**Subject: six-rotor spraying drone, 30 litres**

We make field and orchard sprayers and sell them through farm dealers, who also repair them. Customers with wet, steep or small plots can't get a tractor in, and ask us for a six-rotor spraying drone. We expect to sell 3,000 a year. It is a middle-priced product: cost matters, but a dealer must be able to replace any damaged piece.

It carries 30 litres (30 kg) and hovers fully loaded for 0.12 hours, a little over seven minutes. Ready to fly but with an empty tank it may weigh 42 kg at most, since two people lift it. It must survive a full landing at twice its weight, even if that falls on one pair of feet.

For transport, with propellers and spray gear still on, it must go into a load space 1.8 m long, 1.0 m wide and 1.0 m high. One person prepares it for flight without tools. Tank and battery also come out by hand, for washing and charging.

It sprays at least 3.5 L/min, at up to 3.5 bar, into the air that the rotors drive down. Please use our 110-025 flat-fan nozzles: 1.0 L/min each at 3 bar, with M10 x 1 stems. Everything gets wet with pesticide and fertiliser and is hosed down afterwards, so the electronics need IP65.

It must take our 14-cell battery: 51.8 V, 28 Ah, 10 kg, 178 x 130 x 226 mm plus a handle on top. One broad face has a groove 60 mm wide and 6 mm deep, from 30 to 38 mm above its foot.

We are an assembly shop with moulding and metalworking suppliers. We have no aluminium welders and don't lay up carbon. Our tumbler takes nothing longer than about 350 mm.

---

## What 30 litres in the air demands

The mass budget is 33.7 kg with battery and empty tank. My sum of the pieces, still to be weighed, is 37.1 kg, so I size for 67.1 kg full. That is 658 N, or 110 N per rotor in hover. Each rotor may peak at 265 N: 6 × 265 / 658 = 2.4 times the weight, enough for gusts and control.

The motors stand on a 2,028 mm circle, the closest pair 975 mm apart. Propellers of 914 mm leave 61 mm between tips there. At 1,016 mm they would overlap. With 914 mm, ideal hover power is 5.5 kW, or about 8.6 kW from the battery if 64% of it reaches the air. At 762 mm it rises by 914/762, to 10.3 kW, and 0.12 h takes 85% of the battery's 1.45 kWh. With 914 mm it takes 71%.

The motors drive the propellers directly. At 100 rpm/V a motor gives 0.0955 N m/A, so 110 A gives 10.5 N m. Hover needs about 10.5 × 110/265 = 4.4 N m, against 5 N m rated. Two 6001 bearings carry the shaft; a circlip takes the thrust.

## Main choices

| Question | Chosen | Rejected, and why |
|---|---|---|
| Battery | upright behind the tank | on top of the tank: it must come off before the tank can |
| Body | two moulded frames on two box beams | one moulding: 920 mm long instead of 330, in a far larger mould |
| Side arms | front and rear at different heights | one height: the folded tubes collide |
| Arm lock | threaded sleeve on a cone | side latch: leaves play at the pivot |
| Nozzles | two drops under the front side rotors | a boom: about 1.9 m long for the same width, and it must fold too |

The battery stands 203 mm behind the centre. Alone it would move the centre of mass back by 10 × 203 / 67.1 = 30 mm full, or 55 mm empty. Boards and drops in front counter part of that; the rotors trim the rest.

## Arms that must pass each other

The side arms reach 730 mm from pivots only 489 mm apart fore and aft, so they cross when folded. Rear arms lie at 615 mm and front arms at 553 mm, which leaves 22 mm between the 40 mm tubes.

Nose and tail arms fold down. Straight down, the motor housing would hang 539 − 478 − 52 = 9 mm above the ground. Canting the pivot 25° swings it aside and lifts it to about 50 mm.

## A joint for 193 N m without play

A side rotor bends its pivot with 265 N × 0.730 m = 193 N m. With a plain latch, 0.1 mm of play across the 37.4 mm ear would move the motor by 2 mm. So the tube swings into a half-round cradle, and a hand-turned M48 x 3 sleeve wedges cradle and knuckle together on a shallow cone. The pivot bolt has play in the knuckle, so the sleeve takes the bending.

At the knuckle's end the carbon tube (40 × 36 mm, 2,160 mm³) sees 265 × 642 / 2,160 = 79 MPa. The knuckle's leaves are the weak point: I estimate about 90 MPa with a wet cone, against a strength of 110 MPa. That is a factor of 1.2, where a part that keeps a machine in the air needs 1.5: the leaves must be thickened until they see at most 110 / 1.5 = 73 MPa, and whether they then still mould without sinking has to be worked out. First pieces get a proof load of 1.5 × 265 = 398 N at the motor, with a wet cone.

## Two frames, two beams

Two box beams join the front and rear frames. Ignoring the relief from inertia, the rear rotors bend them most, with 265 × 1.014 + 2 × 265 × 0.545 = 558 N m. At a cable slot each beam sees at most 220 N m on about 3,350 mm³, or 66 MPa. Hat sections across the front frame join its side sockets and support the nose arm. Steel plates spread the leg bolts' pull over the nylon.

## Landing on two feet

At twice the weight, one pair of legs takes 658 N each. The legs splay 21.5°, so the foot stands 95 mm outside the crossbar joint: 658 × 95 / 375 mm³ = 167 MPa in a 20 × 1.5 mm tube, against a yield of about 240 MPa. That is with the load under the legs. The foam feet are centred 136 mm farther out along the skids: there a skid sees 658 × 136 / 375 = 239 MPa and its leg 167 × 476 / 340 = 234 MPa, which leaves no margin. The 200 mm feet already start next to the leg clamps, so they can't just slide inward. Before release each must be split and set on both sides of its leg, with the skid's end cut to suit, or both tubes need thicker walls. The crossbar keeps the legs from spreading, with a pull of about 500 N.

## Liquid, from tank to wash

The tank drops between the beams and rests on two guides. A probe opens its self-closing valve as it lands, and two quarter-turn latches enter its side beads. Four 110-025 nozzles, in M10 x 1 threads, give 4 L/min at 3 bar; the pump is rated at 8 L/min and 3.5 bar. The nozzles hang within 195 mm of a rotor's axis, well inside its 457 mm radius. Silicone roots let a struck drop bend.

## Leads and water

The beams are also cable ducts, with plugged ends and sealant at the frames. Rotor leads run through hinges and arm tubes, where a coil of slack pays out on folding. Covers sit on closed-cell foam. Each speed controller is potted in a gasketed lid under its motor; the windings stay open to cooling air and drain below.

## Pieces and processes at 3,000 a year

| Pieces | Material | Process and what it asks |
|---|---|---|
| Frames, hinges, knuckles, sleeves, leg sockets, tees | PA6-GF30 | moulded: ribs, draft, even walls; lock threads turned |
| Covers | ASA | moulded; slotted screw holes allow for shrinkage |
| Motor housings, rotor caps, hubs | aluminium 6061-T6 | forged with 3 to 5° draft, then machined at the fits |
| Beams | aluminium 6063-T6 | sawn box section, milled |
| Legs, bars, skids, drop rods | aluminium 6061-T6 | sawn tube, drilled; clamped, so no welding |
| Pump and battery trays | aluminium 5052-H32 | laser-cut; the battery's is bent |
| Beam plates | steel S355 | stamped, zinc-plated |
| Tank | HDPE | blown with handle and necks |
| Shafts, blade bushes | stainless steel 303 | turned and ground |
| Gaskets | EPDM, foam | die-cut |

The pump tray is 392 mm long, too long for the tumbler, so its edges are broken on the mill. Arm tubes, blades, motors, controllers, pump, radars and latches are bought.

## Assembly and service

Beams and frames come first, then two leg trestles, the battery tray and skids. Hinges are bedded in epoxy and bolted; arms and motor pods follow, then drops, spray gear and boards. Covers, battery and tank come next, and propellers last. Arms, pods, legs and drops unbolt for repair. A hinge glued into its frame, or a frame glued to the beams, would not: a dealer would have to break the bond. So release agent coats the hinges' sockets and bolts, and the epoxy leaves with the hinge; between frames and beams lies a sealant that never sets.

The bolts then hold alone. A side rotor's 193 N m, over some 39 mm, presses each end of the tenon into its socket with about 5 kN. The socket's 0.6° walls turn that into about 100 N outward, which is little for two M5 bolts. At a frame's edge each beam passes on 227 N m. The outer two leg bolts, 64 mm from that edge, take 227 / 0.064 / 2 = 1,770 N each; an M4 of A2-70 yields at 8.78 × 450 = 3,950 N. Tests must still show that the bolts hold and the joints stay watertight.

## Check against the brief

The model below still has the thin knuckle leaves, the feet at the skids' ends and the single tank handle. All three miss what they need, and hold up its release for safety.

| Target | Verdict |
|---|---|
| 30 L, 30 kg | 31.8 L to the brim by estimate; fill test to come |
| 0.12 h hover, full | to be tested; about 1.03 of 1.45 kWh |
| 42 kg empty | 33.7 kg budget, 37.1 kg by sum of pieces; to be weighed |
| Landing at twice the weight | not met yet: legs at 167 MPa hold only with the load under them; on the foam feet, legs and skids come to their yield, so feet or tubes must change; moulded clamps are open, to be tested |
| Load space 1.8 × 1.0 × 1.0 m | met: about 1.57 × 0.87 × 0.89 m |
| No tools for flight, tank or battery | met: sleeves and latches turn by hand |
| 3.5 L/min, up to 3.5 bar | 4 L/min at 3 bar at the nozzles; hose losses to be tested |
| Spray in the rotors' wash | met: nozzles within 195 mm of the axis |
| Battery | met: 0.5 mm of play per side, latch in its groove |
| IP65 electronics | to be tested |
| Wet with pesticide and fertiliser | not shown: nylon, EPDM, polyurethane hoses and zinc plating need soak tests in the usual mixes |
| Any damaged piece replaceable by a dealer | to be tested: hinges and frames come apart once unbolted, and by the sums above their bolts hold alone |
| Middle price | not costed |

Two trade-offs remain. The drops set the folded width. And a full tank weighs over 31 kg on a single handle, so it is better filled in place. Someone will lift it full all the same, so two handles, blown on the tank's sides below the necks, must replace the one, for two people with about 16 kg each; their room above the folded rear arms has to be worked out.

design.py (build123d, millimetres) builds the pieces and their assembly, and ends with product, the parts list, where each made piece names the folder of its shop programs. Part 1 of 4:

FILE: design.py
"""Six-rotor crop sprayer, 30 litres. The nose points to +y; rotors are numbered from the nose, counter-clockwise from above."""
import functools
import math
from collections import namedtuple

from build123d import *


# Rotors and arms
WHEELBASE = 2028
FRONT_BEARING, REAR_BEARING = 30, 32.5  # side motors, off the cross axis
REAR_Z, FRONT_Z, END_Z = 615, 553, 571  # staggered, so that folded side arms cross
SIDE_ARM = 730  # pivot to motor
PIVOT_X, END_PIVOT_Y = 193, 536
PIVOT_OFFSET = 32  # the pivot stands beside the tube
END_CANT = 25  # nose and tail fold down askew, so that their motors stay 50 mm off the ground
TUBE_D, TUBE_WALL = 40, 2
PROPELLER_D = 914
BLADE_ANGLES = (90, 132, 49, 73, 16, 90)

# Mouldings and forgings
WALL, RIB = 3, 2.2
CORNER, RIB_ROOT = WALL / 2, 1  # inside radii, between walls and at low ribs
DRAFT, CORE_DRAFT, SHUT_OFF = 1, 0.6, 3  # the last where steel shuts on steel
FORGE_DRAFT, FORGE_INSIDE, FACE_STOCK = 3, 5, 0.5

# Frames
FRAME_X, FRAME_Y, FRAME_END, SNOUT_END, SNOUT_W = 151, 130, 410, 460, 51.4
FRAME_FOOT, FRONT_TOP, REAR_TOP = 522, 622, 646
SNOUT_RIB_X = 10
SNOUT_CROSS_RIBS = [(-1, SNOUT_RIB_X, 23), (SNOUT_RIB_X, 25, 27)]  # from, to, and how far out; staggered, since a crossing would sink
LUG = 31  # half the height of a hinge lug
LUG_SKIN, LIP = 25.7, 4  # half the size of the wall round a tenon, and the rim on its mouth
REAR_PARTING, FRONT_PARTING = END_Z + LUG, FRONT_Z + LUG
REAR_TUB = [(FRAME_X, -FRAME_Y), (FRAME_X, -300), (76, -352), (52, -FRAME_END)]
FRONT_TUB = [(FRAME_X, FRAME_Y), (FRAME_X, 315), (112, 378), (52, FRAME_END)]
WELL_X, WELL_FRONT, WELL_BACK, PYLON_BACK = 93, -134, -272, -286
KEEL_X = 23  # the keel's walls stand in line with those of the tail's socket
REAR_BOSSES = [(125, -141), (124, -303), (52, -379)]  # cover screws
FRONT_BOSSES = [(125, 141), (124, 335), (70, 387)]
TOWER = 13  # the piers under them
BRIDGE = (265.5, 285)  # a hat section across the front bay joins the side sockets
BRACE = [(KEEL_X, 386), (96, 295), (99, 282), (110, 282), (126, 288), (75, 367), (87, 390), (52, 409)]  # two more lead the nose arm's moment to them
BRACE_RAMP = (299, 381)  # where their roof rises
BRACE_WEBS = [((83, 313), (102, 326)), ((58, 345), (80, 359))]  # bulkheads in their hollows
TANK_RIBS, TANK_RIB_Y = (-80, 80), 126  # by the tank's stiff corners, so that its faces may bulge
WELL_RIBS, WELL_PLAY = (55, 40), 0.5
TRAY_BOSS, PYLON_RIB_Y = (110, -270), -232
GROMMETS, GROMMET_HOLE = [(-83, 160), (45, 325)], 18
LOOM, LOOM_R, CAMERA_LEAD_D = (5, 3.5, 2.5, 3.5, 3.5), 4.6, 3  # the leads in the loom's grommet: pump, rear radar, flow meter, front radar, terrain radar
LIGHT_AT, CAMERA_Y, CAMERA_SCREW_X, MAST_Y = (0, -345), 372, 26, 340
FLOOR_RIBS, CROSS_RIBS = (CAMERA_SCREW_X, 56), (180, 215, 250, 305, 355, CAMERA_Y)
BEAM_X, BEAM_W, BEAM_H, BEAM_WALL, BEAM_END = 125, 40, 50, 2, 205
BEAM_TIP = BEAM_END - CORNER  # a beam ends on a stop, clear of its seat's round corners
BEAM_TOP = FRAME_FOOT + BEAM_H
BEAM_PLATE, BEAM_PLATE_HOLE = (42, (-30, 33.5), 3), 4.5  # spreads the leg bolts' pull to the walls of a beam's seat
SLOT_W, SLOT_L, SLOT_MORE = 19, 42, 1  # cable way into a beam; the metal stands back from the frame's edge
BEAM_PLUG_T, BEAM_PLUG_GRIP = 6, 0.4  # closes a beam's end, so that the cable way stays dry
LATCH_D, LATCH_H, LATCH_T, LATCH_REACH, LATCH_THREAD, LATCH_HOLE = 25, 14, 5, 47, 12.5, 5.3  # quarter-turn stop locks
LATCH_SPACER = (8, 1, BEAM_H - BEAM_WALL)  # stands on a beam's floor, and takes the clamp of its latch's bolt
TANK_LATCH, BATTERY_LATCH_Y = (13.5, 70), -310.5  # under each beam, from its middle; under the keel
CLIP_Z, CLIP_SCREW_Y, CLIP_MOUTH, CLIP_STEM, CLIP_JAW = 584, 11, 35, 12, 26
SKIRT, SKIRT_PLAY = (-292, (8, 21)), 0.4  # where it starts, and its depth there and at the tail
PLINTH_H, SOCKET_PROUD, PEG_H = 41, 5, 46  # the battery's socket stands through a plinth of the rear cover; its cap waits on a peg
COVER_WALL, COVER_GAP, GASKET_T, GASKET_W = 2.2, 2, 3, 5  # closed-cell foam, squeezed by a third
COVER_CORNER = COVER_WALL / 2
COVER_SLOT = (4.4, 3.4)  # the screws' slots point at their common middle, so that cover and frame may shrink by 1 mm more or less
GATE_TAB = (14, 1)  # its width, and how far it stands out behind the front frame, clear of the gasket

# Folding joint, along the arm from its pivot
FLANGE_BACK, FLANGE_FACE, TENON_L, TENON = -13, -9, 58, 44
TENON_FLOOR = FLANGE_FACE - 2.5  # where a tenon's hollow ends
TENON_GAP, TENON_LEAD_IN = 0.2, 1  # room for the mouldings' scatter, which epoxy fills and seals
TENON_WIDE, TENON_FLARE = 39, 23.2  # a side tenon is a wedge, so that its socket's core draws along x
SOCKET_END = TENON_L - FLANGE_BACK
END_NECK = END_PIVOT_Y - SNOUT_END + FLANGE_BACK
SIDE_BOLTS = [(-26, 8), (-57, -9)]
END_BOLTS = (13, 41)  # from the snout's face
TENON_SPACER, TENON_HOLE, SOCKET_HOLE = (8, 1, 43.3), 7.9, 6  # a spacer is pressed into the hollow tenon, and its bolt draws the socket's roof and floor onto it
EAR, CHEEK, CLEVIS = 18.7, 20.3, 25.5  # half heights: the knuckle, and inside and outside of the cheeks that hold it
CHEEK_R, CHEEK_BLEND, LEAF_R, SEAM_Y = 10, 3, 8.3, 9  # the cradle reaches past the tube's axis, where thrust loads it most
COLLAR_R, LEAF_ROOT = 29, 4  # a collar ties the leaves together, and its round root leads the pivot's pull into the shell
LEAF_HOLE = 6.6  # play on the pivot bolt, so that the sleeve takes the locked arm's bending
FOLD_WASHER = (16, 4.8, 2)  # outside, width, thickness; squeezed by a fifth, two of them brake an arm with about 9 N m
FLUTES, FLUTE_PITCH, FLUTE_R, FLUTE_W = 14, 15, 24.7, 3  # the cradle's thick root is ribbed
HINGE_ROOT = 0.6  # inside radii; four walls meet at the flange, and a larger radius leaves a lump that sinks
GUSSETS = [((16, 14), (21, 25), 2.8), ((22, 11), (32, 25), 2.8), ((23, 0), (61, 8), 3.4), ((18, -10), (61, -8), 3.4), ((12, -21), (42, -21), 3)]  # foot, tip and thickness, behind an end hinge's flange
GUSSET_L = 56
FOLD_STOP, FOLD_STOP_W = 27, 30  # the saddle that a folded nose or tail arm lies in, from the pivot
RING_START, KNUCKLE_END, KNUCKLE_BORE, KNUCKLE_LIP = 61, 88, TUBE_D + 0.1, 18.6
CONE_R, CONE_TIP_R, CONE_END = 26.1, 24.1, 60
SEAM_PLAY = 0.04  # the sleeve squeezes cradle and knuckle edge to edge
HINGE_GROMMET, LEAD_OFFSET = 26, -4  # its hole passes the lead's plug
LOCK_D, LOCK_PITCH = 48, 3  # thread M48 x 3, cut on the lathe
SLEEVE_START, SLEEVE_L, SLEEVE_D = 18, 85, 60
SLEEVE_THREAD = (52, 69, 77)  # its start, its end and the end of its relief, from the mouth; 7 mm of spare travel take up the cones' tolerance
SLEEVE_TRAVEL = 48
SLEEVE_RING_AT, SLEEVE_GROOVE = 81, (44.2, 3.4)  # an O-ring 40 x 2.5 grips the tube, so that the sleeve cannot shake loose
TUBE_PIN, TUBE_PIN_L = (26, 14), 40
COIL_R, COIL_PITCH = 14, 108  # a lead lies coiled in its tube, and pays out as the arm folds
HOSE_CLIP_AT, HOSE_EYE, BAR_CLIP_X = 290, 35, 158

# Pod, from the tube's axis under the motor
POD_D, POD_FOOT, DECK = 104, -14, 16  # cooling air enters, and water leaves, between deck and magnet ring
TUBE_STOP, CLAMP_END, CLAMP_GAP = -56, -106, 1
CLAMP_SCREWS = [(x, y) for x in (-68, -95) for y in (-28, 28)]
CLAMP_BOSS = {1: 7, -1: 12}  # above and below the tube
KEY_X, KEY_Z, KEY_HOLE = -94, -29, 4.1  # a screw's tip stands in a hole of the tube, and keeps the rotor's axis upright
STATOR_D, STATOR_BORE, STATOR_Z, STATOR_H, SLOTS, POLES = 96, 62, 22, 20, 36, 42
RING_BORE, RING_FOOT, RING_TOP, CAP_TOP = 101, 19.5, 45, 52
CAP_T, VANES, VANE_FOOT = 3.5, 12, 9  # the cap is a fan, which throws the air out between its feet
STATOR_SEAT, RING_SPIGOT = STATOR_BORE - 0.04, RING_BORE - 0.04  # glue gaps
BEARING_D, SHAFT_D, BEARING_W = 28, 12, 8  # sealed bearing 6001-2RS
LOWER_BEARING, UPPER_BEARING = 6, 30.5
GROOVE_D, GROOVE_W = 29.4, 1.3  # circlip DIN 472 28 x 1.2
LID_TOP, LID_FOOT, LID_SCREW_R, DROP_SCREW_R, CONTROLLER_Z = -14.8, -28, 45, 17, -17
POD_GASKET_T, LID_SEAT, LID_THREAD, DROP_THREAD = 1, 4, 9, 7
LID_STOP_D, LID_PILOT = 6.4, 1  # lands round the lid's screws, which locate it in the base and leave the gasket four fifths of its thickness
POCKETS, POCKET_R, POCKET_W, POCKET_ARC = 6, 22.8, 10, 13  # in the tower
PHASE_R, PHASE_BEARINGS = 40, (70, 90, 110)
LEAD_SLOT, LEAD_WALL = (28, 16), 10  # the slot passes the lead's plug
LID_EDGE, LIGHT_HOLE, LIGHT_BEARING, LIGHT_DIP = 8, 4, 165, 22  # the light's hole stands square to the lid's round edge
BLADE_PIVOT, BLADE_BOLT, ROOT_D, ROOT_T = 40, 8, 26, 10
WASHER_D, WASHER_T, WAVE_GAP = 24, 1.5, 0.7  # a root lies between thrust washers, and a wave washer gives it its friction
WAVES, WAVE_BORE, WAVE_T, WAVE_FREE = 3, 13, 0.4, 1.1
HUB_T, HUB_FOOT, HUB_BORE, STRAP_T, STRAP_HOLE = 14, 10, 16, 3, 8.2
BUSH_D, BUSH_SEAT, BUSH_GRIP, BUSH_LEAD_IN = 12, 2, 0.04, 0.3  # a blade turns on a steel bush, which its bolt clamps solid between hub and strap
STRAP_Z = HUB_T + ROOT_T + 2 * WASHER_T + WAVE_GAP
BUSH_L = STRAP_Z - HUB_T + BUSH_SEAT
STOP_GAP, STOP_W = 0.5, 24  # the block between the roots
HUB_SCREWS = [(x, y) for x in (-11, 11) for y in (-19, 19)]
# Blade stations: span from the pivot, leading edge, trailing edge, pitch, thickness
BLADE = [(19, 12.5, -12.5, 0, 9), (34, 14, -17, 9, 8.5), (58, 19, -31, 18, 7.5), (88, 23, -45, 21, 7), (140, 23, -45, 17, 6.5), (220, 20, -38, 13, 5),
         (300, 16, -30, 10, 4), (365, 11, -22, 9, 3), (400, 5, -17, 8, 2), (PROPELLER_D / 2 - BLADE_PIVOT, -3, -12, 8, 1.2)]
CONING = 1.5

# Landing gear
GEAR_D, GEAR_WALL = 20, 1.5
LEG_X, LEG_Y, SPLAY = 114, 170, 21.5
LEG_BOLTS = [(x, y) for x in (-15.5, 15.5) for y in (-24, 24)]  # close to the beam's side walls, which take their clamp
LEG_START, LEG_CROSS_BOLT, SOCKET_L, FLANGE_T, LINER_L = 6, 26, 66, 4.4, 110
LIMITER_D, LIMITER_HEAD = 6, (9, 0.8)  # steel sleeves take the leg bolts' clamp through the socket's flange
LEG_SEAT = FRAME_FOOT - FLANGE_T - LIMITER_HEAD[1]
BAR_Z, BAR_SETBACK = 258, 18
SKID_Z, SKID_L, SKID_SETBACK, FOAM_D, FOAM_L = 16, 812, 14, 32, 200
LEG_REACH = (FRAME_FOOT - SKID_Z) / math.cos(math.radians(SPLAY))
BAR_DOWN = (FRAME_FOOT - BAR_Z) / math.cos(math.radians(SPLAY))
BAR_L = 2 * (LEG_X + BAR_DOWN * math.sin(math.radians(SPLAY)) - BAR_SETBACK)
HALF_GAP, HALF_BOSS, PILOT_BOSS = 0.4, 6, 10.5  # clamp halves stand apart, so that their screws grip the tubes
BAR_PEG, BAR_PEG_HOLE = 31, 4.2
BAR_TEE_SCREWS = [(-31, 14.5), (-31, -14.5), (13.5, 5.3)]
SKID_TEE_SCREWS = [(14.5, 30)]  # each half has their pilots on its other side
SADDLE_SCREW, RADAR_SADDLE_X, TRAY_SADDLE_X = 16, 29, 73

# Tank
TANK_FOOT, TANK_LEDGE, TANK_TOP, TANK_DEPTH, TANK_WALL = 278, 582, 826, 246, 2.4  # depth and wall
TANK_WAIST, TANK_SHOULDER, SHOULDER_Z, SHOULDER_SLOPE = 99, 181, 764, 30
TANK_HAUNCH = 102.5  # the foot passes the guides freely; only this step under the ledges centres the tank
BEADS, BEAD_PITCH, BEAD_DEPTH, BEAD_W = 4, 54, 8, 11  # stiffen the foot's sides; the latches turn into the top ones
BEAD_TOP = FRAME_FOOT - LATCH_H - LATCH_T - 1.5
PANELS, PANEL_DEPTH = [(68, 310, 498), (68, 520, 602), (122, 630, 688), (122, 710, 764)], 5  # half width, foot and top; sunk by as much as they bulge when full
NECK_AT, NECK_THROAT, NECK_HOLE, NECK_H, NECK_D, NECK_PITCH = 68, 84, 92, 60, 112, 6
NECK_COLLAR, NECK_CROWN = 30, 3  # where it is full width; slope of the lip, for draft
THREAD_START, THREAD_TURNS, THREAD_H, THREAD_CREST, THREAD_FLANK, THREAD_PLAY = 35, 3, 2.5, 1.8, 15, 0.4  # a coarse thread, blown with the tank
CAP_FOOT, CAP_H, CAP_D, CAP_THREAD, CAP_ROOF = 34, 32, 123, 19, 28
CAP_CHAMFER = THREAD_H + 0.1  # blunts both ends of the cap's thread
HANDLE_X, HANDLE_Z, HANDLE_D, HANDLE_GAP = 69, 874, 22, 50  # an opening of 116 x 50 for the hand
OUTLET_D, OUTLET_Z, VALVE_FLANGE, VALVE_D, VALVE_SEAL_Z = 44, 273, 2, 18, 278
STAND_D, STAND_Z, FUNNEL_D = 128, 254, 56  # the tank stands on a ring, whose funnel finds the coupling
GUIDE_X, GUIDE_L, GUIDE_SCREW_Y, GUIDE_PILOT = 104, 110, 36, 3.3

# Trays, pump and radars
TRAY_T, TRAY_Z, TRAY_X, TRAY_END, TRAY_NOTCH = 2, BAR_Z - GEAR_D / 2, 92, 196, (55, 150)
PUMP_Z, PUMP_FACE, PORT_Z, OUTLET_X = 211, -54, 203, -27
PUMP_FEET = [(x, y) for x in (-45, 45) for y in (-136, -86)]
COUPLING_SCREW_X, COUPLING_D, COUPLING_FOOT, COUPLING_TIP = 20, 25, -30, 44
SEAT_MORE, SEAT_DEPTH = 4, 1.15  # the seat of a 1.5 mm O-ring round a fitting's thread
METER_AT, METER_SCREW, TEE_AT, TEE_EYE, HOSE_SLOT = (-72, 72), (14, -22), (-72, LEG_Y - HOSE_EYE), (10, -10), (-68, 10)
RADAR_PLATE_W, RADAR_PLATE_H, RADAR_PLATE_T, RADAR_FLOOR, RADAR_DROP = 104, 106, 7, 3, 24
RADAR_SLOTS = [(x, y) for x in (-45, 45) for y in (20, 63)]
RADAR_SCREWS = [(x, y) for x in (-33, 33) for y in (27, 75)]
TERRAIN_Y = 56
BATTERY, BATTERY_CATCH = (178, 130, 226), (60, 6)  # width and depth of the groove in its case that the latch turns into
BATTERY_Z, BATTERY_Y, BATTERY_TRAY_X = 490, (WELL_FRONT + WELL_BACK) / 2, 92
BATTERY_TRAY_Y, BATTERY_TRAY_NOTCH = (WELL_FRONT - 3, PYLON_BACK + 4), 16  # front and back; half the width of the notch round a leg
BATTERY_TRAY_T, BATTERY_FLANGE, BATTERY_TRAY_RELIEF, BATTERY_SLOT = 2.5, 25, 10, (38, 10)

# Nozzle drops, from the tube's axis under the motor
ROD_D, ROD_WALL, ROD_SETBACK, ROD_HOLE = 16, 1.5, 12, 3.2
ROOT_TOP, ROOT_L, ROOT_OUTSIDE, ROOT_BORE, ROOT_BOLT = -40, 48, 25, 15.5, 12
DROP_ROD_TOP, FORK_Z, FORK_SLOPE, FORK_BEARING = -66, -203, 11.5, 35
SHORT_ROD, LONG_ROD, HOLDER_REACH, HOLDER_D, HOLDER_H, HOLDER_BOLT = 100, 170, 13, 17, 22, 11
FORK_SCREWS = [(15, 13), (-6, -16)]
FORK_PEG = 16  # from a rod's inner end

# Electronics
BOARD_T = 2
BOARD, BOARD_Y, BOARD_Z = (136, 124), 202, 541
BOARD_SCREWS = [(x, y) for x in (-35, 35) for y in (-54, 54)]
SOCKET_X, SIGNAL_X, SOCKET_PITCH = 56, 43, 24
MOTOR_SOCKETS = [(-1, 2), (-1, -1), (-1, 1), (1, -1), (1, -2), (1, 0)]  # side and row of each rotor's socket
SMALL_SOCKETS = [(1, 1), (1, 2)]  # pump, power unit
TERMINALS = [(-1, -2), (-1, 0)]  # plus, minus; a plug stands between them
STANDOFF_H, PLATE, PLATE_T = 30, (84, 120), 2
INLET_BOARD, INLET_AT, INLET_Z = (60, 38), (-76, -305), 636
INLET_SCREWS = [(x, y) for x in (-25, 25) for y in (-14, 14)]
INLET_SOCKET_X, INLET_PLUG, INLET_LEADS = 3, (18, 30), [(-16, 8), (-16, -8)]
INLET_H, BATTERY_PLUG_H = REAR_TOP + COVER_GAP + PLINTH_H + SOCKET_PROUD - INLET_Z - BOARD_T, 32
MAST_H, HUB_Y = 112, 309  # the compass stands as high over the leads as the cover allows
LEAD_D, MAIN_D, PHASE_D, HOSE_D = 12, 10, 5, 8

LEAD_IN = 0.5

CUT = Mode.SUBTRACT
UP, DOWN = (0, 0, 1), (0, 0, -1)
SIDES = (1, -1)
ALONG = Plane((0, 0, 0), x_dir=(0, 1, 0), z_dir=(1, 0, 0))


def sin(degrees):
    return math.sin(math.radians(degrees))


def cos(degrees):
    return math.cos(math.radians(degrees))


def tan(degrees):
    return math.tan(math.radians(degrees))


def at(origin, z=UP, x=None):
    return Location(Plane(origin, x_dir=x, z_dir=z))


def point(place, x=0, y=0, z=0):
    return (place * Pos(x, y, z)).position


def way(place, x=0, y=0, z=0):
    return point(place, x, y, z) - point(place)


# level: on the tube's axis beside the pivot, X outward, Z up; hinge: the same with Y toward the side it folds to; spin: 1 is counter-clockwise
Arm = namedtuple("Arm", "number level hinge length fold spin")


def side_arm(number, side, end):
    bearing, z = (FRONT_BEARING, FRONT_Z) if end > 0 else (REAR_BEARING, REAR_Z)
    mx, my = WHEELBASE / 2 * cos(bearing), WHEELBASE / 2 * sin(bearing)
    sweep = math.degrees(math.acos((mx - PIVOT_X) / math.hypot(SIDE_ARM, PIVOT_OFFSET)) - math.atan(PIVOT_OFFSET / SIDE_ARM))
    out = Vector(side * cos(sweep), end * sin(sweep), 0)
    origin = Vector(side * mx, end * my, z) - out * SIDE_ARM
    return Arm(number, at(origin, UP, out), at(origin, (0, 0, -side * end), out), SIDE_ARM, 90 + sweep, 1 if number % 2 else -1)


def end_arm(number, end):
    origin, out = (0, end * END_PIVOT_Y, END_Z), (0, end, 0)
    return Arm(number, at(origin, UP, out), at(origin, (-end, 0, 0), out) * Rot(END_CANT, 0, 0), WHEELBASE / 2 - END_PIVOT_Y, 90, 1 if number % 2 else -1)


ARMS = NOSE, FRONT_LEFT, REAR_LEFT, TAIL, REAR_RIGHT, FRONT_RIGHT = end_arm(1, 1), side_arm(2, -1, 1), side_arm(3, -1, -1), end_arm(4, -1), side_arm(5, 1, -1), side_arm(6, 1, 1)


# ---------------------------------------------------------------- sketches and features


def outline(points, plane=Plane.XY, less=0):
    """A polygon; a point (x, y, r) is rounded."""
    with BuildSketch(plane) as sketch:
        Polygon(*[p[:2] for p in points], align=None)
        for x, y, r in (p for p in points if len(p) == 3):
            fillet(sketch.vertices().sort_by_distance((x, y, 0))[0], r)
        if less:
            offset(amount=-less, kind=Kind.INTERSECTION)
    return sketch.sketch


def disc(d, plane):
    with BuildSketch(plane) as sketch:
        Circle(d / 2)
    return sketch.sketch


def rectangle(x0, x1, y0, y1, r=0):
    return [(x, y, r) if r else (x, y) for x, y in ((x0, y0), (x1, y0), (x1, y1), (x0, y1))]


def strip(a, b, width, r=0):
    """A rectangle along the line from a to b."""
    across = (Vector(b) - Vector(a)).normalized().cross(Vector(UP)) * (width / 2)
    corners = (Vector(a) + across, Vector(b) + across, Vector(b) - across, Vector(a) - across)
    return [(p.X, p.Y, r) if r else (p.X, p.Y) for p in corners]


def both_sides(points):
    """A right half's points, and their mirror images."""
    return [*points, *((-p[0], *p[1:]) for p in reversed(points) if p[0])]


def drafted(points, start, end, angle=DRAFT, less=0, plane=Plane.XY):
    """A polygon extruded from start to end, narrowing by angle."""
    base = plane.offset(start)
    with BuildPart() as body:
        extrude(outline(points, base, less), end - start, base.z_dir)
        if angle:
            draft([f for f in body.faces() if abs(f.normal_at().dot(base.z_dir)) < 0.5], base, angle if end > start else -angle)
    return body.part


def block(x, y, z, r=0):
    return drafted(rectangle(*x, *y, r), *z, 0)


def post(d, start, end, angle=0):
    """A round boss or core from start to end, narrowing by angle."""
    along = Vector(end) - Vector(start)
    plane = Plane(start, z_dir=along)
    return Solid.make_cone(d / 2, d / 2 - along.length * tan(angle), along.length, plane) if angle else Solid.make_cylinder(d / 2, along.length, plane)


def turned(profile, axis=Axis.Z):
    """A profile of (radius, distance along the axis), revolved."""
    with BuildPart() as body:
        revolve(outline(profile, Plane.XZ))
    return at(axis.position, axis.direction) * body.part if axis != Axis.Z else body.part


def rib(a, b, tip, root, thick=RIB):
    return drafted(strip(a, b, thick), tip, root, -CORE_DRAFT)


def tunnel(plane, start, end, w, h, r=0, angle=CORE_DRAFT):
    """A rectangular section along a plane's normal."""
    return drafted(rectangle(-w / 2, w / 2, -h / 2, h / 2, r), start, end, angle, plane=plane)


def cells(room, *walls):
    """What ribs and bosses leave of a pocket, without the slivers that no steel could form."""
    return [cell for cell in room.cut(*walls).solids() if cell.volume / cell.area > 0.75]


def corners(shape, sense):
    """The edges at which faces meet at an angle: outside corners for a sense of 1, inside corners for -1."""
    normals = {}
    for face in shape.faces():
        for edge in face.edges():
            normals.setdefault(edge, []).append(face.normal_at(edge @ 0.5))
    return [edge for edge, pair in normals.items() if sense * pair[0].cross(pair[-1]).dot(edge % 0.5) > sin(15)]


def rounded(pockets, mouth, r=CORNER):
    """Pockets that open toward mouth, with the corners of their walls and floors rounded."""
    rims = [pocket.faces().sort_by(Axis((0, 0, 0), mouth))[-1].edges() for pocket in pockets]
    return [pocket.fillet(r, [edge for edge in corners(pocket, 1) if edge not in rim]) for pocket, rim in zip(pockets, rims)]


def mirrored(shapes):
    return [*shapes, *(shape.mirror(Plane.YZ) for shape in shapes)]


def pairs(points):
    return [(side * x, y) for x, y in points for side in SIDES]


def circle(r, count, first=0):
    return [(r * cos(first + 360 * k / count), r * sin(first + 360 * k / count)) for k in range(count)]


def holes(points, d, start, end, angle=0):
    add([post(d, (x, y, start), (x, y, end), angle) for x, y in points], mode=CUT)


# ---------------------------------------------------------------- body


def plan(arm, x, y):
    p = point(arm.hinge, x, y)
    return p.X, p.Y


def flare(x):
    """How far a side tenon reaches toward the pivot's side."""
    return TENON_WIDE + (x - FLANGE_BACK) * tan(TENON_FLARE)


def side_tenon(grow, radii):
    """Along a side hinge's X; grow gives each station's room all round, for the socket; radii are those of its corners on -Z and on +Z."""
    halves = {x: TENON / 2 + grow[x] + (x - FLANGE_BACK) * tan(CORE_DRAFT) for x in grow}
    with BuildPart() as tenon:
        sections = {x: rectangle(-half, flare(x) + grow[x] / cos(TENON_FLARE), -half, half) for x, half in halves.items()}
        loft([outline([(y, z, radii[z > 0]) for y, z in corners], ALONG.offset(x)) for x, corners in sections.items()], ruled=True)
    return tenon.part


def socket_walls(arm, inner, outer, less=0):
    """In plan, the outside of a side socket: its wall toward the tank, then its far wall."""
    near = [plan(arm, x, flare(x) + (WALL + 0.6 - less) / cos(TENON_FLARE)) for x in (inner, outer)]
    return [*near, *(plan(arm, x, less - TENON / 2 - LIP - 0.2 - (x - FLANGE_BACK) * tan(CORE_DRAFT)) for x in (outer, inner))]


def with_lugs(tub, arm, *radius):
    """A tub's outline with a lug for each side hinge; the lugs' walls are those of their sockets, and their roots may have a radius."""
    near, near_tip, far_tip, far = socket_walls(arm, -SOCKET_END, FLANGE_BACK)
    roots = [(FRAME_X, y0 + (y1 - y0) * (FRAME_X - x0) / (x1 - x0), *radius) for (x0, y0), (x1, y1) in ((near, near_tip), (far, far_tip))]
    return both_sides([tub[0], roots[0], near_tip, far_tip, roots[1], *tub[1:]])


@functools.cache
def side_socket(arm):
    """For a right hinge piece, run out past the lug. The corners under its roof, which takes the thrust, are the rounder; its mouth is chamfered for the tenon's round root."""
    wide = TENON_GAP + TENON_LEAD_IN
    stations = {-SOCKET_END - 2: TENON_GAP, FLANGE_BACK - TENON_LEAD_IN: TENON_GAP, FLANGE_BACK + 0.2: wide + 0.2, 70: wide + 0.2}
    return arm.hinge * side_tenon(stations, (1, 2.8) if way(arm.hinge, z=1).Z > 0 else (2.8, 1))


@functools.cache
def end_socket(end):
    """For a nose or tail hinge piece, run out past the snout; its mouth is chamfered for the stop ribs' round roots."""
    mouth = Plane((0, end * SNOUT_END, END_Z), x_dir=(1, 0, 0), z_dir=(0, -end, 0))
    size = TENON + 2 * TENON_GAP + 2 * 40 * tan(CORE_DRAFT)
    wide = TENON + 2 * (TENON_GAP + TENON_LEAD_IN)
    return tunnel(mouth, -40, SNOUT_END - BRACE[0][1] + 2 if end > 0 else TENON_L + 2, size, size, 2.5) + tunnel(mouth, 0, 2 * TENON_LEAD_IN, wide, wide, 3.5, 45)


def standing(points, tip, root, less=0):
    """A wall, boss or floor of a frame, which widens from its tip to its root."""
    return drafted(points, tip, root, -CORE_DRAFT, less)


def running_on(points, parting, tip, root):
    """An outer wall, which is full size at the parting, as it runs on into a pocket."""
    return standing(points, tip, root, abs(parting - tip) * tan(CORE_DRAFT))


def housing(arm, floor):
    """The wall round a side socket, standing on the web."""
    return standing(socket_walls(arm, -SOCKET_END, 20, 0.8), point(arm.hinge).Z + LUG_SKIN, floor - 1)


def guide_rib(tip, root, parting, *ends):
    """Stands upright on a wall, with round roots."""
    out = Vector(tip) - Vector(root)
    section = both_sides([(WALL + 1, -2), (WALL + 1, 0), (WALL / 2, 0, RIB_ROOT), (WALL / 2, out.length)])
    return [at((*root, 0), UP, out.cross(Vector(UP))) * drafted(section, parting, z, CORE_DRAFT) for z in ends]


def tower(boss, tub, top, foot, hollow=False):
    """A square pier under a cover screw, joined to the nearest wall and cored from below."""
    rim = min(outline(both_sides(tub)).edges(), key=lambda edge: edge.distance_to((*boss, 0)))
    wall = rim.closest_points((*boss, 0))[0] - Vector(boss)
    half, reach, roof = (TOWER / 2 - RIB, wall.length - WALL - 1.2, top - 12) if hollow else (TOWER / 2, wall.length, top - 9.4)
    along = wall.normalized()
    return standing(strip(Vector(boss) - along * half, Vector(boss) + along * reach, 2 * half), roof, foot)


def cover_bosses(bosses, top, foot):
    return [post(7.2, (x, y, top + COVER_GAP), (x, y, foot), -DRAFT) for x, y in pairs(bosses)]


def snout(end):
    x, root = SNOUT_W / 2, end * FRAME_END
    return both_sides([(x + WALL, root - end * 2), (x + WALL, root), (x, root, CORNER), (x, end * SNOUT_END)])


def beam_seat(end):
    """The channel that a beam's end lies in, open below, with a rib that stops it."""
    inner = BEAM_X - BEAM_W / 2 - 0.1 if end > 0 else WELL_X + WALL + 0.7
    channel, = rounded([standing(rectangle(inner, FRAME_X - WALL - 0.8, end * (FRAME_Y - 5), end * (BEAM_END + 0.2)), BEAM_TOP, FRAME_FOOT - 1)], DOWN)
    return channel - rib((BEAM_X, end * (BEAM_TIP + 0.3)), (BEAM_X, end * (BEAM_END + WALL)), BEAM_TOP - 8, BEAM_TOP + 1)


def leg_bolts(end):
    return [(side * (BEAM_X + x), end * LEG_Y + y) for side in SIDES for x, y in LEG_BOLTS]


def tenon_bolts(arm, end):
    return pairs([plan(arm, x, y) for x, y in SIDE_BOLTS]), [(0, end * (SNOUT_END - back)) for back in END_BOLTS]


def cable_slot(x, y, more=0):
    w, length = SLOT_W / 2 + more, SLOT_L / 2 + more
    return rectangle(x - w, x + w, y - length, y + length, 6 + more)


def clip_holes(end):
    return [(side * FRAME_X, end * LEG_Y + y, CLIP_Z) for side in SIDES for y in (-CLIP_SCREW_Y, CLIP_SCREW_Y)]


def frame_fixings(arm, end, tub, bosses, top):
    """What both frames have: ribs that guide the tank, cover bosses, beam seats, tenon sockets, ribbed cells on lugs and snout, and their holes."""
    z, parting = point(arm.hinge).Z, FRONT_PARTING if end > 0 else REAR_PARTING
    add([half for x in TANK_RIBS for half in guide_rib((x, end * TANK_RIB_Y), (x, end * FRAME_Y), parting, top - 6, END_Z - LUG + 6)])
    add(cover_bosses(bosses, top, top))
    add(mirrored(rounded([tower(boss, tub, top, FRAME_FOOT - 1, True) for boss in bosses], DOWN)), mode=CUT)
    add(mirrored([beam_seat(end), side_socket(arm), standing(cable_slot(BEAM_X, end * LEG_Y), BEAM_TOP - 1, BEAM_TOP + 5)]), mode=CUT)
    add(end_socket(end), mode=CUT)
    for face in SIDES:
        tip, root = z + face * LUG, z + face * LUG_SKIN
        ribs = [rib(plan(arm, -60, y), plan(arm, -12, y), tip, root) for y in (-4, 20)]
        ribs.append(rib(*(plan(arm, FLANGE_BACK - LIP + RIB / 2, y) for y in (-30, 50)), tip, root))
        add(rounded(cells(drafted(with_lugs(tub, arm), tip, root, DRAFT, WALL), running_on(both_sides(tub), parting, tip, root), *mirrored(ribs)), (0, 0, face), RIB_ROOT), mode=CUT)
        tip, root = END_Z + face * LUG, END_Z + face * LUG_SKIN
        room = drafted(rectangle(-23, 23, end * (FRAME_END - 2), end * (SNOUT_END - LIP)), tip, root, DRAFT) - running_on(both_sides(tub), parting, tip, root)
        ribs = [rib((SNOUT_RIB_X, end * (FRAME_END - 2)), (SNOUT_RIB_X, end * SNOUT_END), tip, root)]
        ribs += [rib((x0, end * (FRAME_END + y)), (x1, end * (FRAME_END + y)), tip, root) for x0, x1, y in SNOUT_CROSS_RIBS]
        add(rounded(cells(room, *mirrored(ribs)), (0, 0, face), RIB_ROOT), mode=CUT)
    side_bolts, end_bolts = tenon_bolts(arm, end)
    holes(side_bolts, SOCKET_HOLE, z - LUG_SKIN - 0.5, z + LUG_SKIN + 0.5)
    holes(end_bolts, SOCKET_HOLE, END_Z - LUG, END_Z + LUG)
    holes(leg_bolts(end), 4.5, BEAM_TOP - 1, BEAM_TOP + 5)
    holes(pairs(bosses), 4, top + 2, top - 7)  # for brass inserts


def drill_clip_holes(end):
    add([post(4.5, (x * 1.01, y, z), (x * 0.95, y, z)) for x, y, z in clip_holes(end)], mode=CUT)


def inlet_bosses():
    return [(INLET_AT[0] + x, INLET_AT[1] + y) for x, y in INLET_SCREWS]


@functools.cache
def rear_frame_moulding():
    arm, web, keel, roof = REAR_RIGHT, REAR_Z - LUG_SKIN, END_Z - LUG, BEAM_TOP + WALL
    floor = web + WALL
    tub, wing = both_sides(REAR_TUB), with_lugs(REAR_TUB, arm, CORNER)
    tail = both_sides([(WELL_X + 2, -FRAME_Y), (WELL_X + 2, PYLON_BACK + 1), *REAR_TUB[2:]])
    pylon = rectangle(WELL_X, FRAME_X, PYLON_BACK, -FRAME_Y)
    well = rectangle(-WELL_X, WELL_X, WELL_BACK, WELL_FRONT)
    wall = WALL + (REAR_TOP - floor) * tan(CORE_DRAFT)
    bay = rectangle(-KEEL_X, KEEL_X, wall - FRAME_END, WELL_BACK - wall)

    def ahead_of(y):
        return rectangle(-200, 200, y, 0)

    with BuildPart() as frame:
        add([drafted(points, REAR_PARTING, z, CORE_DRAFT) for points, z in ((wing, REAR_TOP), (wing, REAR_Z - LUG), (tail, keel), (snout(-1), keel))])
        add(mirrored([drafted(pylon, REAR_PARTING, FRAME_FOOT, CORE_DRAFT)]))
        # Battery well, through
        add([standing([(*corner, CORNER) for corner in well], REAR_PARTING, z) for z in (REAR_TOP + 1, FRAME_FOOT - 1)], mode=CUT)
        (x, y), (w, depth) = WELL_RIBS, (size / 2 + WELL_PLAY for size in BATTERY[:2])
        for end in SIDES:
            for a, b in (((w, end * y), (WELL_X, end * y)), ((x, end * depth), (x, end * (WELL_FRONT - BATTERY_Y)))):
                add(mirrored(guide_rib(*((px, BATTERY_Y + py) for px, py in (a, b)), REAR_PARTING, REAR_TOP - 6, keel + 6)))
        # From above: the room under the cover, deeper over the beams and along the keel
        keep = [standing(well, REAR_TOP, BEAM_TOP, -WALL), standing(rectangle(-200, 200, -SNOUT_END, -BEAM_END), floor, BEAM_TOP)]
        tie = rib(*(plan(arm, x - SOCKET_END, 2 - LUG_SKIN) for x in (2, -13)), REAR_Z + LUG_SKIN, web)
        keep += mirrored([housing(arm, floor), tie, *(tower(boss, REAR_TUB, REAR_TOP, BEAM_TOP) for boss in REAR_BOSSES)])
        keep += [*cover_bosses(REAR_BOSSES, REAR_TOP, REAR_TOP - 10), *(post(6.4, (x, y, INLET_Z), (x, y, web + 1), -DRAFT) for x, y in inlet_bosses())]
        room, = cells(drafted(tub, REAR_TOP, roof, CORE_DRAFT, WALL), *keep)
        ribs = [rib((-40, y), (40, y), keel + h, keel) for y, h in ((BATTERY_LATCH_Y + 12, 22), (BATTERY_LATCH_Y - 12, 22), (-375, 14))]
        add(rounded([room + cells(drafted(bay, floor, keel + WALL, CORE_DRAFT), *ribs)], UP), mode=CUT)
        # From below: cells behind the pylons, in them, and beside the keel
        add(rounded(cells(drafted(tub, REAR_Z - LUG, web, DRAFT, WALL), *(running_on(points, REAR_PARTING, REAR_Z - LUG, floor) for points in (tail, ahead_of(PYLON_BACK)))), DOWN), mode=CUT)
        boss = post(9.6, (*TRAY_BOSS, LEG_SEAT), (*TRAY_BOSS, web + 1), -CORE_DRAFT)
        add(mirrored([boss]))
        keep = [boss, *(rib((WELL_X, y), (FRAME_X, y), FRAME_FOOT, floor, 1.8) for y in (PYLON_RIB_Y, TRAY_BOSS[1]))]
        add(mirrored(rounded(cells(drafted(rectangle(WELL_X, FRAME_X, PYLON_BACK, -BEAM_END), FRAME_FOOT, web, CORE_DRAFT, WALL - 0.2), *keep), DOWN)), mode=CUT)
        keep = [standing(points, keel, floor) for points in (ahead_of(WELL_BACK - WALL), rectangle(-KEEL_X - 2.4, KEEL_X + 2.4, -SNOUT_END, 0))]
        add(rounded(cells(drafted(tail, keel, web, CORE_DRAFT, WALL), *keep, *(rib((-100, y), (100, y), keel, floor) for y in (-305, -345))), DOWN), mode=CUT)
        frame_fixings(arm, -1, REAR_TUB, REAR_BOSSES, REAR_TOP)
        # Holes for the battery tray's inserts, the inlet board's screws, the battery's latch and the tail light's lead; bosses are cored from behind
        holes(pairs([TRAY_BOSS]), 5, LEG_SEAT, LEG_SEAT + 8)
        holes(pairs([TRAY_BOSS]), 4.6, LEG_SEAT, LEG_SEAT + 14, DRAFT)
        holes(pairs([TRAY_BOSS]), 6.8, floor + 0.1, LEG_SEAT + 17, CORE_DRAFT)
        holes([(0, BATTERY_LATCH_Y)], LATCH_HOLE, keel, keel + 5)
        holes(inlet_bosses(), 2.45, INLET_Z, INLET_Z - 10, CORE_DRAFT)
        holes(inlet_bosses(), 4, web - 0.1, INLET_Z - 12, DRAFT)
        holes([LIGHT_AT], 5, keel, keel + 5)
    return frame.part


def make_rear_frame():
    with BuildPart() as frame:
        add(rear_frame_moulding())
        drill_clip_holes(-1)
    return frame.part


def board_bosses():
    return [(x, BOARD_Y + y) for x, y in BOARD_SCREWS]


def camera_screws():
    return pairs([(CAMERA_SCREW_X, CAMERA_Y)])


def braces(less, foot):
    """A V of hat sections, or with less its hollow; its roof falls from the nose's socket to the side sockets."""
    high, low = END_Z + LUG_SKIN - less, FRONT_Z + LUG_SKIN - less
    side = [(FRAME_Y, foot), (SNOUT_END, foot), (SNOUT_END, high), (BRACE_RAMP[1], high), (BRACE_RAMP[0], low), (FRAME_Y, low)]
    return standing(both_sides(BRACE), high, foot, less) & drafted(side, -FRAME_X, FRAME_X, 0, plane=Plane.YZ)


@functools.cache
def front_frame_moulding():
    arm, web = FRONT_RIGHT, FRONT_Z - LUG_SKIN
    floor, tub = web + WALL, both_sides(FRONT_TUB)
    seat = rectangle(BEAM_X - BEAM_W / 2 - WALL, FRAME_X + 5, FRAME_Y - 5, BEAM_END + WALL)
    with BuildPart() as frame:
        add([drafted(points, FRONT_PARTING, z, CORE_DRAFT) for points, z in ((tub, FRONT_TOP), (with_lugs(FRONT_TUB, arm, CORNER), FRAME_FOOT), (snout(1), END_Z + LUG), (snout(1), END_Z - LUG))])
        # From above: the electronics bay
        roof, bridge = FRONT_Z + LUG_SKIN, rectangle(-BEAM_X, BEAM_X, *BRIDGE)
        tie = rib((BEAM_X - 3, BEAM_END), plan(arm, 4 - SOCKET_END, flare(4 - SOCKET_END) + 2), BEAM_TOP + WALL, web, WALL)
        towers = [tower(boss, FRONT_TUB, FRONT_TOP, web) for boss in FRONT_BOSSES]
        keep = [standing(bridge, roof, web), braces(0, web), *mirrored([housing(arm, floor), standing(seat, BEAM_TOP + WALL, web), tie, *towers])]
        keep += [*cover_bosses(FRONT_BOSSES, FRONT_TOP, FRONT_TOP - 10), *(post(8, (x, y, BOARD_Z), (x, y, web + 1), -DRAFT) for x, y in board_bosses())]
        add(rounded(cells(drafted(tub, FRONT_TOP, floor, CORE_DRAFT, WALL), *keep), UP), mode=CUT)
        add([post(6.4, (x, y, FRAME_FOOT + 13), (x, y, web + 1), -DRAFT) for x, y in camera_screws()])
        # From below: a grid of ribs
        grid = [rib((x, FRAME_Y), (x, FRAME_END), FRAME_FOOT, floor) for x in (*FLOOR_RIBS, seat[0][0] + RIB / 2)]
        reach = {CROSS_RIBS[3]: FRAME_X, CAMERA_Y: CAMERA_SCREW_X}
        grid += [rib((0, y), (reach.get(y, BEAM_X - 22), y), FRAME_FOOT, floor) for y in CROSS_RIBS]
        rims = [standing(points, FRAME_FOOT, floor) for points in (both_sides(BRACE), rectangle(22 - BEAM_X, BEAM_X - 22, *BRIDGE))]
        keep = [standing(seat, FRAME_FOOT, floor), post(6.4, (CAMERA_SCREW_X, CAMERA_Y, FRAME_FOOT), (CAMERA_SCREW_X, CAMERA_Y, floor), -DRAFT)]
        add(rounded(cells(drafted(tub, FRAME_FOOT, web, DRAFT, WALL + 0.4), *rims, *mirrored(grid + keep)), DOWN, RIB_ROOT), mode=CUT)
        bulkheads = [rib((x, FRAME_Y), (x, FRAME_END), FRAME_FOOT, roof) for x in FLOOR_RIBS]
        socket = drafted(socket_walls(arm, -SOCKET_END - 2 - WALL, 0), roof, FRAME_FOOT - 1, CORE_DRAFT)
        add(rounded(cells(standing(bridge, roof - WALL, FRAME_FOOT, WALL), *mirrored([socket, *bulkheads])), DOWN), mode=CUT)
        nose = drafted(rectangle(-LUG_SKIN, LUG_SKIN, FRAME_Y, SNOUT_END), FRONT_TOP, END_Z - LUG_SKIN, CORE_DRAFT)
        keel = LUG_SKIN - (FRONT_TOP - FRAME_FOOT) * tan(CORE_DRAFT) - RIB / 2
        bulkheads = [rib(a, b, FRAME_FOOT, FRONT_TOP) for a, b in (*BRACE_WEBS, ((keel, FRAME_Y), (keel, FRAME_END)))]
        add(rounded(cells(braces(WALL, FRAME_FOOT), nose, *mirrored([socket, *bulkheads])), DOWN), mode=CUT)
        frame_fixings(arm, 1, FRONT_TUB, FRONT_BOSSES, FRONT_TOP)
        # Holes for the board's inserts, grommets, the antenna mast and the camera
        holes(board_bosses(), 4, BOARD_Z, BOARD_Z - 9)
        holes(GROMMETS, GROMMET_HOLE, web - 0.5, floor + 0.5)
        holes([(0, MAST_Y)], 4.5, web - 0.5, floor + 0.5)
        holes(camera_screws(), 2.45, FRAME_FOOT, FRAME_FOOT + 11, CORE_DRAFT)
    return frame.part


def make_front_frame():
    with BuildPart() as frame:
        add(front_frame_moulding())
        drill_clip_holes(1)
    return frame.part


def beam_bolts():
    return [(x, end * LEG_Y + y) for end in SIDES for x, y in LEG_BOLTS]


def make_beam():
    with BuildPart() as beam:
        with BuildSketch(Plane.XZ):
            RectangleRounded(BEAM_W, BEAM_H, BEAM_WALL)
            Rectangle(BEAM_W - 2 * BEAM_WALL, BEAM_H - 2 * BEAM_WALL, mode=CUT)
        extrude(amount=BEAM_TIP, both=True)
        add([drafted(cable_slot(0, end * LEG_Y, SLOT_MORE), BEAM_H / 2, BEAM_H / 2 - 3, 0) for end in SIDES], mode=CUT)
        holes(beam_bolts(), 4.5, BEAM_H / 2, -BEAM_H / 2)
        holes([(0, end * GUIDE_SCREW_Y) for end in SIDES], GUIDE_PILOT, BEAM_H / 2, BEAM_H / 2 - 3)
        holes([TANK_LATCH], LATCH_HOLE, BEAM_H / 2, -BEAM_H / 2)
        holes([TANK_LATCH], LATCH_SPACER[0] + 0.1, BEAM_H / 2, 0)
    return beam.part


def make_latch_spacer():
    return make_tube(*LATCH_SPACER)


def make_beam_plug():
    with BuildPart() as plug:
        with BuildSketch():
            Rectangle(*(size - 2 * (BEAM_WALL - BEAM_PLUG_GRIP) for size in (BEAM_W, BEAM_H)))
        extrude(amount=BEAM_PLUG_T)
    return plug.part


def make_latch_base():
    with BuildPart() as base:
        add(turned([(0, 0), (LATCH_D / 2, 0), (LATCH_D / 2 - 1, LATCH_H), (0, LATCH_H)]))
        holes([(0, 0)], 5, 0, LATCH_THREAD)
    return base.part


def make_latch_lever():
    """Its tongue points along X; the wing on it is turned by hand."""
    r, top = LATCH_D / 2 - 1, LATCH_H + LATCH_T
    with BuildPart() as lever:
        add(drafted([(-r, -r, r - 2), (LATCH_REACH, -8, 4), (LATCH_REACH, 8, 4), (-r, r, r - 2)], LATCH_H, top, 0))
        add(drafted(rectangle(2 - r, 26, -2.5, 2.5, 2), top, top + 9, 3))
    return lever.part


def beam_plate_outline():
    """A fork round the cable slot, open toward the tank."""
    width, (back, front), _ = BEAM_PLATE
    x, y = SLOT_W / 2 + SLOT_MORE, SLOT_L / 2 + SLOT_MORE
    return both_sides([(x, y, 7), (x, back, 2), (width / 2, back, 2), (width / 2, front, 2)])


def make_beam_plate():
    with BuildPart() as plate:
        extrude(outline(beam_plate_outline()), BEAM_PLATE[2], UP)
        holes(LEG_BOLTS, BEAM_PLATE_HOLE, 0, BEAM_PLATE[2])
    return plate.part

def make_tank_guide():
    """Stands on a right beam, and keeps the tank off its inner face; the top follows the tank's draft."""
    height, half, inner = TANK_LEDGE - BEAM_TOP, GUIDE_L / 2, GUIDE_X - BEAM_X
    with BuildPart() as guide:
        add(drafted(rectangle(inner, 17, -half, half, 3), 0, height + 2))
        add(drafted([(-half - 1, height + (half + 1) * tan(DRAFT)), (0, height), (half + 1, height + (half + 1) * tan(DRAFT)), (half + 1, 20), (-half - 1, 20)], -30, 30, 0, plane=Plane.YZ), mode=CUT)
        add(drafted([(inner - 1, height - 5.5), (inner + 8.5, height + 4), (inner - 1, height + 4)], -half - 1, half + 1, 0, plane=Plane.XZ), mode=CUT)
        wells = [post(15, (0, end * GUIDE_SCREW_Y, 0), (0, end * GUIDE_SCREW_Y, height), -DRAFT) for end in SIDES]
        ribs = [rib((-25, y), (20, y), 0, height) for y in (-GUIDE_SCREW_Y, -12, 12, GUIDE_SCREW_Y)]
        add(rounded(cells(drafted(rectangle(inner + 4, 14, 3 - half, half - 3), 0, height - 3), *wells, *ribs), DOWN), mode=CUT)
        holes([(0, end * GUIDE_SCREW_Y) for end in SIDES], 9, 3, height + 3, -DRAFT)
        holes([(0, end * GUIDE_SCREW_Y) for end in SIDES], 4.5, 0, 3)
    return guide.part


@functools.cache
def arm_clip_moulding():
    """From the frame's wall along X, up to the folded tube."""
    x, z = PIVOT_X + PIVOT_OFFSET - FRAME_X, REAR_Z - CLIP_Z
    jaw = [(x + 18, z + 24), (x + 19, z + 21.5), (x + 9.3, z + CLIP_MOUTH / 2), (x + 9.3, z - CLIP_MOUTH / 2), (x + 19, z - 21.5), (x + 18, z - 24)]
    back = [(x - 8, z - 26.5, 20), (x - 27, z - 14), (3, -7), (3, 7), (x - 32, z - 2, 12), (x - 23, z + 26.5, 22)]
    wide = CLIP_JAW / 2 + 1
    with BuildPart() as clip:
        for face in SIDES:
            add(drafted(jaw + back, 0, face * CLIP_JAW / 2, plane=Plane.XZ) - drafted([(px, -face * py) for px, py in ((0, CLIP_STEM / 2), (24, CLIP_STEM / 2), (x - 24, wide), (0, wide))], -20, 70, 0))
            add(drafted(rectangle(0, 4, -9, 9), 0, face * 17, CORE_DRAFT, plane=Plane.XZ))
        for face in SIDES:
            add(post(TUBE_D, (x, 0, z), (x, face * wide, z), -DRAFT), mode=CUT)
            pocket = drafted([(7, -2.5), (x - 27, z - 11), (x - 22.5, z - 13.5), (x - 10, z - 6), (x - 10, z + 12), (x - 17, z + 20), (x - 23, z + 15), (x - 31, z - 5.5), (7, 5)], face * 1.5, face * wide, -DRAFT, plane=Plane.XZ)
            add(cells(pocket, post(TUBE_D + 7, (x, -face * (wide + 0.5), z), (x, 0, z), -DRAFT)), mode=CUT)
    return clip.part


def make_arm_clip():
    with BuildPart() as clip:
        add(arm_clip_moulding())
        add([post(4.5, (-1, y, 0), (5, y, 0)) for y in (-CLIP_SCREW_Y, CLIP_SCREW_Y)], mode=CUT)
    return clip.part


def cover_rim(end):
    return both_sides(FRONT_TUB) if end > 0 else both_sides([(0, WELL_BACK), (WELL_X, WELL_BACK), (WELL_X, -FRAME_Y), *REAR_TUB])[1:]


def faceted(rim, height, lean, facets, less):
    """A cover's body: leaning walls, cut by facets (a point and a normal) on both sides."""
    with BuildPart() as body:
        add(drafted(rim, -less, height - less, lean, 0.8 + less / cos(lean) - less * tan(lean)))
        for (x, y, z), normal in facets:
            for side in SIDES if x else (1,):
                plane = Plane((side * x, y, z), z_dir=(side * normal[0], *normal[1:]))
                split(bisect_by=plane.offset(-less), keep=Keep.BOTTOM)
    return body.part


def cover_hollow(rim, height, lean, facets, bosses):
    return cells(*rounded(faceted(rim, height, lean, facets, COVER_WALL).solids(), DOWN, COVER_CORNER), *(post(10, (x, y, 0), (x, y, height), -DRAFT) for x, y in pairs(bosses)))


def cover(rim, height, lean, facets, bosses):
    """A shell with a well and a slot for each screw."""
    middle = sum(y for _, y in bosses) / len(bosses)
    with BuildPart() as shell:
        add(faceted(rim, height, lean, facets, 0))
        add(cover_hollow(rim, height, lean, facets, bosses), mode=CUT)
        holes(pairs(bosses), 6.6, COVER_WALL, height + 1, -DRAFT)
        with BuildSketch():
            for x, y in pairs(bosses):
                with Locations((x, y)):
                    SlotOverall(*COVER_SLOT, rotation=math.degrees(math.atan2(y - middle, x)))
        extrude(amount=COVER_WALL, mode=CUT)
    return shell.part


def plug_window(more=0):
    x, y, w, length = INLET_AT[0] + INLET_SOCKET_X, INLET_AT[1], INLET_PLUG[0] / 2 + more, INLET_PLUG[1] / 2 + more
    return rectangle(x - w, x + w, y - length, y + length, 2 + more / 2)


REAR_COVER = cover_rim(-1), 39, 10, [((62, -300, 39), (0.18, 0, 1)), ((0, -368, 39), (0, -0.3, 1)), ((100, -322, 30), (0.3, -0.42, 1)), ((0, -215, 39), (0, 0.2, 1))], REAR_BOSSES
FRONT_COVER = cover_rim(1), 80, 14, [((50, 240, 80), (0.42, 0, 1)), ((0, 285, 80), (0, 0.45, 1)), ((95, 330, 46), (0.55, 0.45, 1)), ((0, 165, 80), (0, -0.7, 1))], FRONT_BOSSES


def cover_skirt():
    """Hangs from a brim over the frame's tail, and sheds what runs off the cover."""
    start, depth = SKIRT
    rim = both_sides([(FRAME_X, -200), *REAR_TUB[1:]])
    with BuildPart() as skirt:
        add([drafted(rim, 0, z, CORE_DRAFT, -SKIRT_PLAY - COVER_WALL) for z in (COVER_WALL, -depth[1] - 1)])
        add(faceted(rim, 2 * COVER_WALL, REAR_COVER[2], (), 0))
        add([drafted(rim, 0, -depth[1] - 1, -CORE_DRAFT, -SKIRT_PLAY), drafted(rim, 0, 2 * COVER_WALL, 0, 2.5)], mode=CUT)
        fillet(ShapeList(corners(skirt.part, -1)).filter_by(Plane.XY), COVER_CORNER)
        side = [(start - 0.1, COVER_WALL + 1), (start, 0), (start - 0.3, -depth[0]), (REAR_TUB[2][1], -depth[1]), (-SNOUT_END, -depth[1]), (-SNOUT_END, COVER_WALL + 1)]
        add(drafted(side, -200, 200, 0, plane=Plane.YZ), mode=Mode.INTERSECT)
    return skirt.part


def cap_peg(less=0):
    x, y = INLET_AT[0] + INLET_SOCKET_X, INLET_AT[1]
    return Pos(-x, y, 0) * drafted([(*corner, 3.5) for corner in keyed(*INLET_PLUG)], PEG_H - less, 24, -DRAFT, less)


def plinth(less=0):
    return drafted(plug_window(GASKET_W + 1 + COVER_WALL), PLINTH_H - less, 24, -DRAFT, less)


def rear_cover_hollow():
    hollow, = cover_hollow(*REAR_COVER)
    return hollow.fuse(*rounded([plinth(COVER_WALL).solid(), cap_peg(COVER_WALL).solid()], DOWN, COVER_CORNER))


def make_rear_cover():
    with BuildPart() as shell:
        add([cover(*REAR_COVER), plinth(), cap_peg()])
        add(rear_cover_hollow(), mode=CUT)
        # Round roots at plinth and peg, and in the corners round the battery
        fillet([edge for edge in corners(shell.part, -1) if all(math.dist(well, (edge.center().X, edge.center().Y)) > 10 for well in pairs(REAR_BOSSES))], COVER_CORNER)
        add(cover_skirt())
        add(drafted(plug_window(1), PLINTH_H - COVER_WALL, PLINTH_H, -DRAFT), mode=CUT)
    return shell.part


def make_front_cover():
    wide, proud = GATE_TAB
    with BuildPart() as shell:
        add([cover(*FRONT_COVER), drafted(rectangle(-wide / 2, wide / 2, FRAME_Y - proud, FRAME_Y + COVER_WALL), 0, COVER_WALL)])
    return shell.part


def gasket_sketch(end):
    return outline(cover_rim(end), less=0.4) - outline(cover_rim(end), less=0.4 + GASKET_W)


def make_cover_gasket(end):
    with BuildPart() as gasket:
        extrude(gasket_sketch(end), GASKET_T, UP)
    return gasket.part


def make_front_gasket():
    return make_cover_gasket(1)


def make_rear_gasket():
    return make_cover_gasket(-1)


def battery_tray_slots():
    return [(x, BATTERY_Y + y) for x in (-55, 0, 55) for y in (-40, 0, 40)]


def hanging_bolts():
    """The inner bolts of the rear legs, which also carry the battery's tray."""
    return [(x, y) for x, y in leg_bolts(-1) if abs(x) < BEAM_X]


def battery_tray_holes():
    return [*hanging_bolts(), *pairs([TRAY_BOSS])]


def make_battery_tray():
    """A hat section under the battery; its flanges lie under the leg sockets, notched round the legs."""
    foot, x, t = BATTERY_Z - BATTERY_TRAY_T, BATTERY_TRAY_X, BATTERY_TRAY_T
    front, back = BATTERY_TRAY_Y
    section = [(x + t, foot, 2 * t), (x + t, LEG_SEAT - t, t), (x + BATTERY_FLANGE, LEG_SEAT - t), (x + BATTERY_FLANGE, LEG_SEAT), (x, LEG_SEAT, 2 * t), (x, BATTERY_Z, t)]
    with BuildPart() as tray:
        extrude(outline(both_sides(section), Plane.XZ.offset(-front)), front - back, (0, -1, 0))
        add(block((-200, 200), (-LEG_Y - BATTERY_TRAY_NOTCH, BATTERY_TRAY_NOTCH - LEG_Y), (LEG_SEAT - BATTERY_TRAY_RELIEF, LEG_SEAT + 1)), mode=CUT)
        with BuildSketch(Plane.XY.offset(foot)):
            with Locations(battery_tray_slots()):
                SlotOverall(*BATTERY_SLOT)
        extrude(amount=t, mode=CUT)
        holes(battery_tray_holes(), 5, LEG_SEAT, LEG_SEAT - t)
    return tray.part


# ---------------------------------------------------------------- folding joint


def cone(x):
    """Radius of the cone on which the sleeve wedges cradle and knuckle together."""
    return CONE_R - (x - SLEEVE_START) * (CONE_R - CONE_TIP_R) / (CONE_END - SLEEVE_START)


def seam(x):
    """Where their edges meet, as y; it leans for the cradle's draft."""
    return SEAM_Y + (RING_START - x) * tan(CORE_DRAFT)


def cradle_room(*edge):
    """The room behind the knuckle's ring, from an edge in plan that runs on along the seam."""
    ring = [(RING_START - y * tan(DRAFT), y) for y in (SEAM_Y, -30)]
    return drafted([*edge, *ring, (FLANGE_BACK, -30)], -30, 30, 0)


def cradle_section(x, reach):
    """The U that the tube swings into."""
    r = CHEEK + x * tan(CORE_DRAFT)
    with BuildSketch(ALONG.offset(x)) as section:
        with BuildLine():
            ThreePointArc((0, r), (-r, 0), (0, -r))
            Polyline((0, -r), (reach, -r), (reach, r), (0, r))
        make_face()
    return section.sketch


END_TENON = ALONG.rotated((-END_CANT, 0, 0))


def gusset(foot, tip, thick):
    out = Vector(0, *tip) - Vector(0, *foot)
    slope = Plane((FLANGE_BACK - 1, *tip), z_dir=out.normalized() * (GUSSET_L - 2) - Vector(out.length, 0, 0))
    return drafted(strip(foot, tip, thick), FLANGE_BACK, FLANGE_BACK - GUSSET_L, CORE_DRAFT, plane=ALONG).split(slope, Keep.BOTTOM)
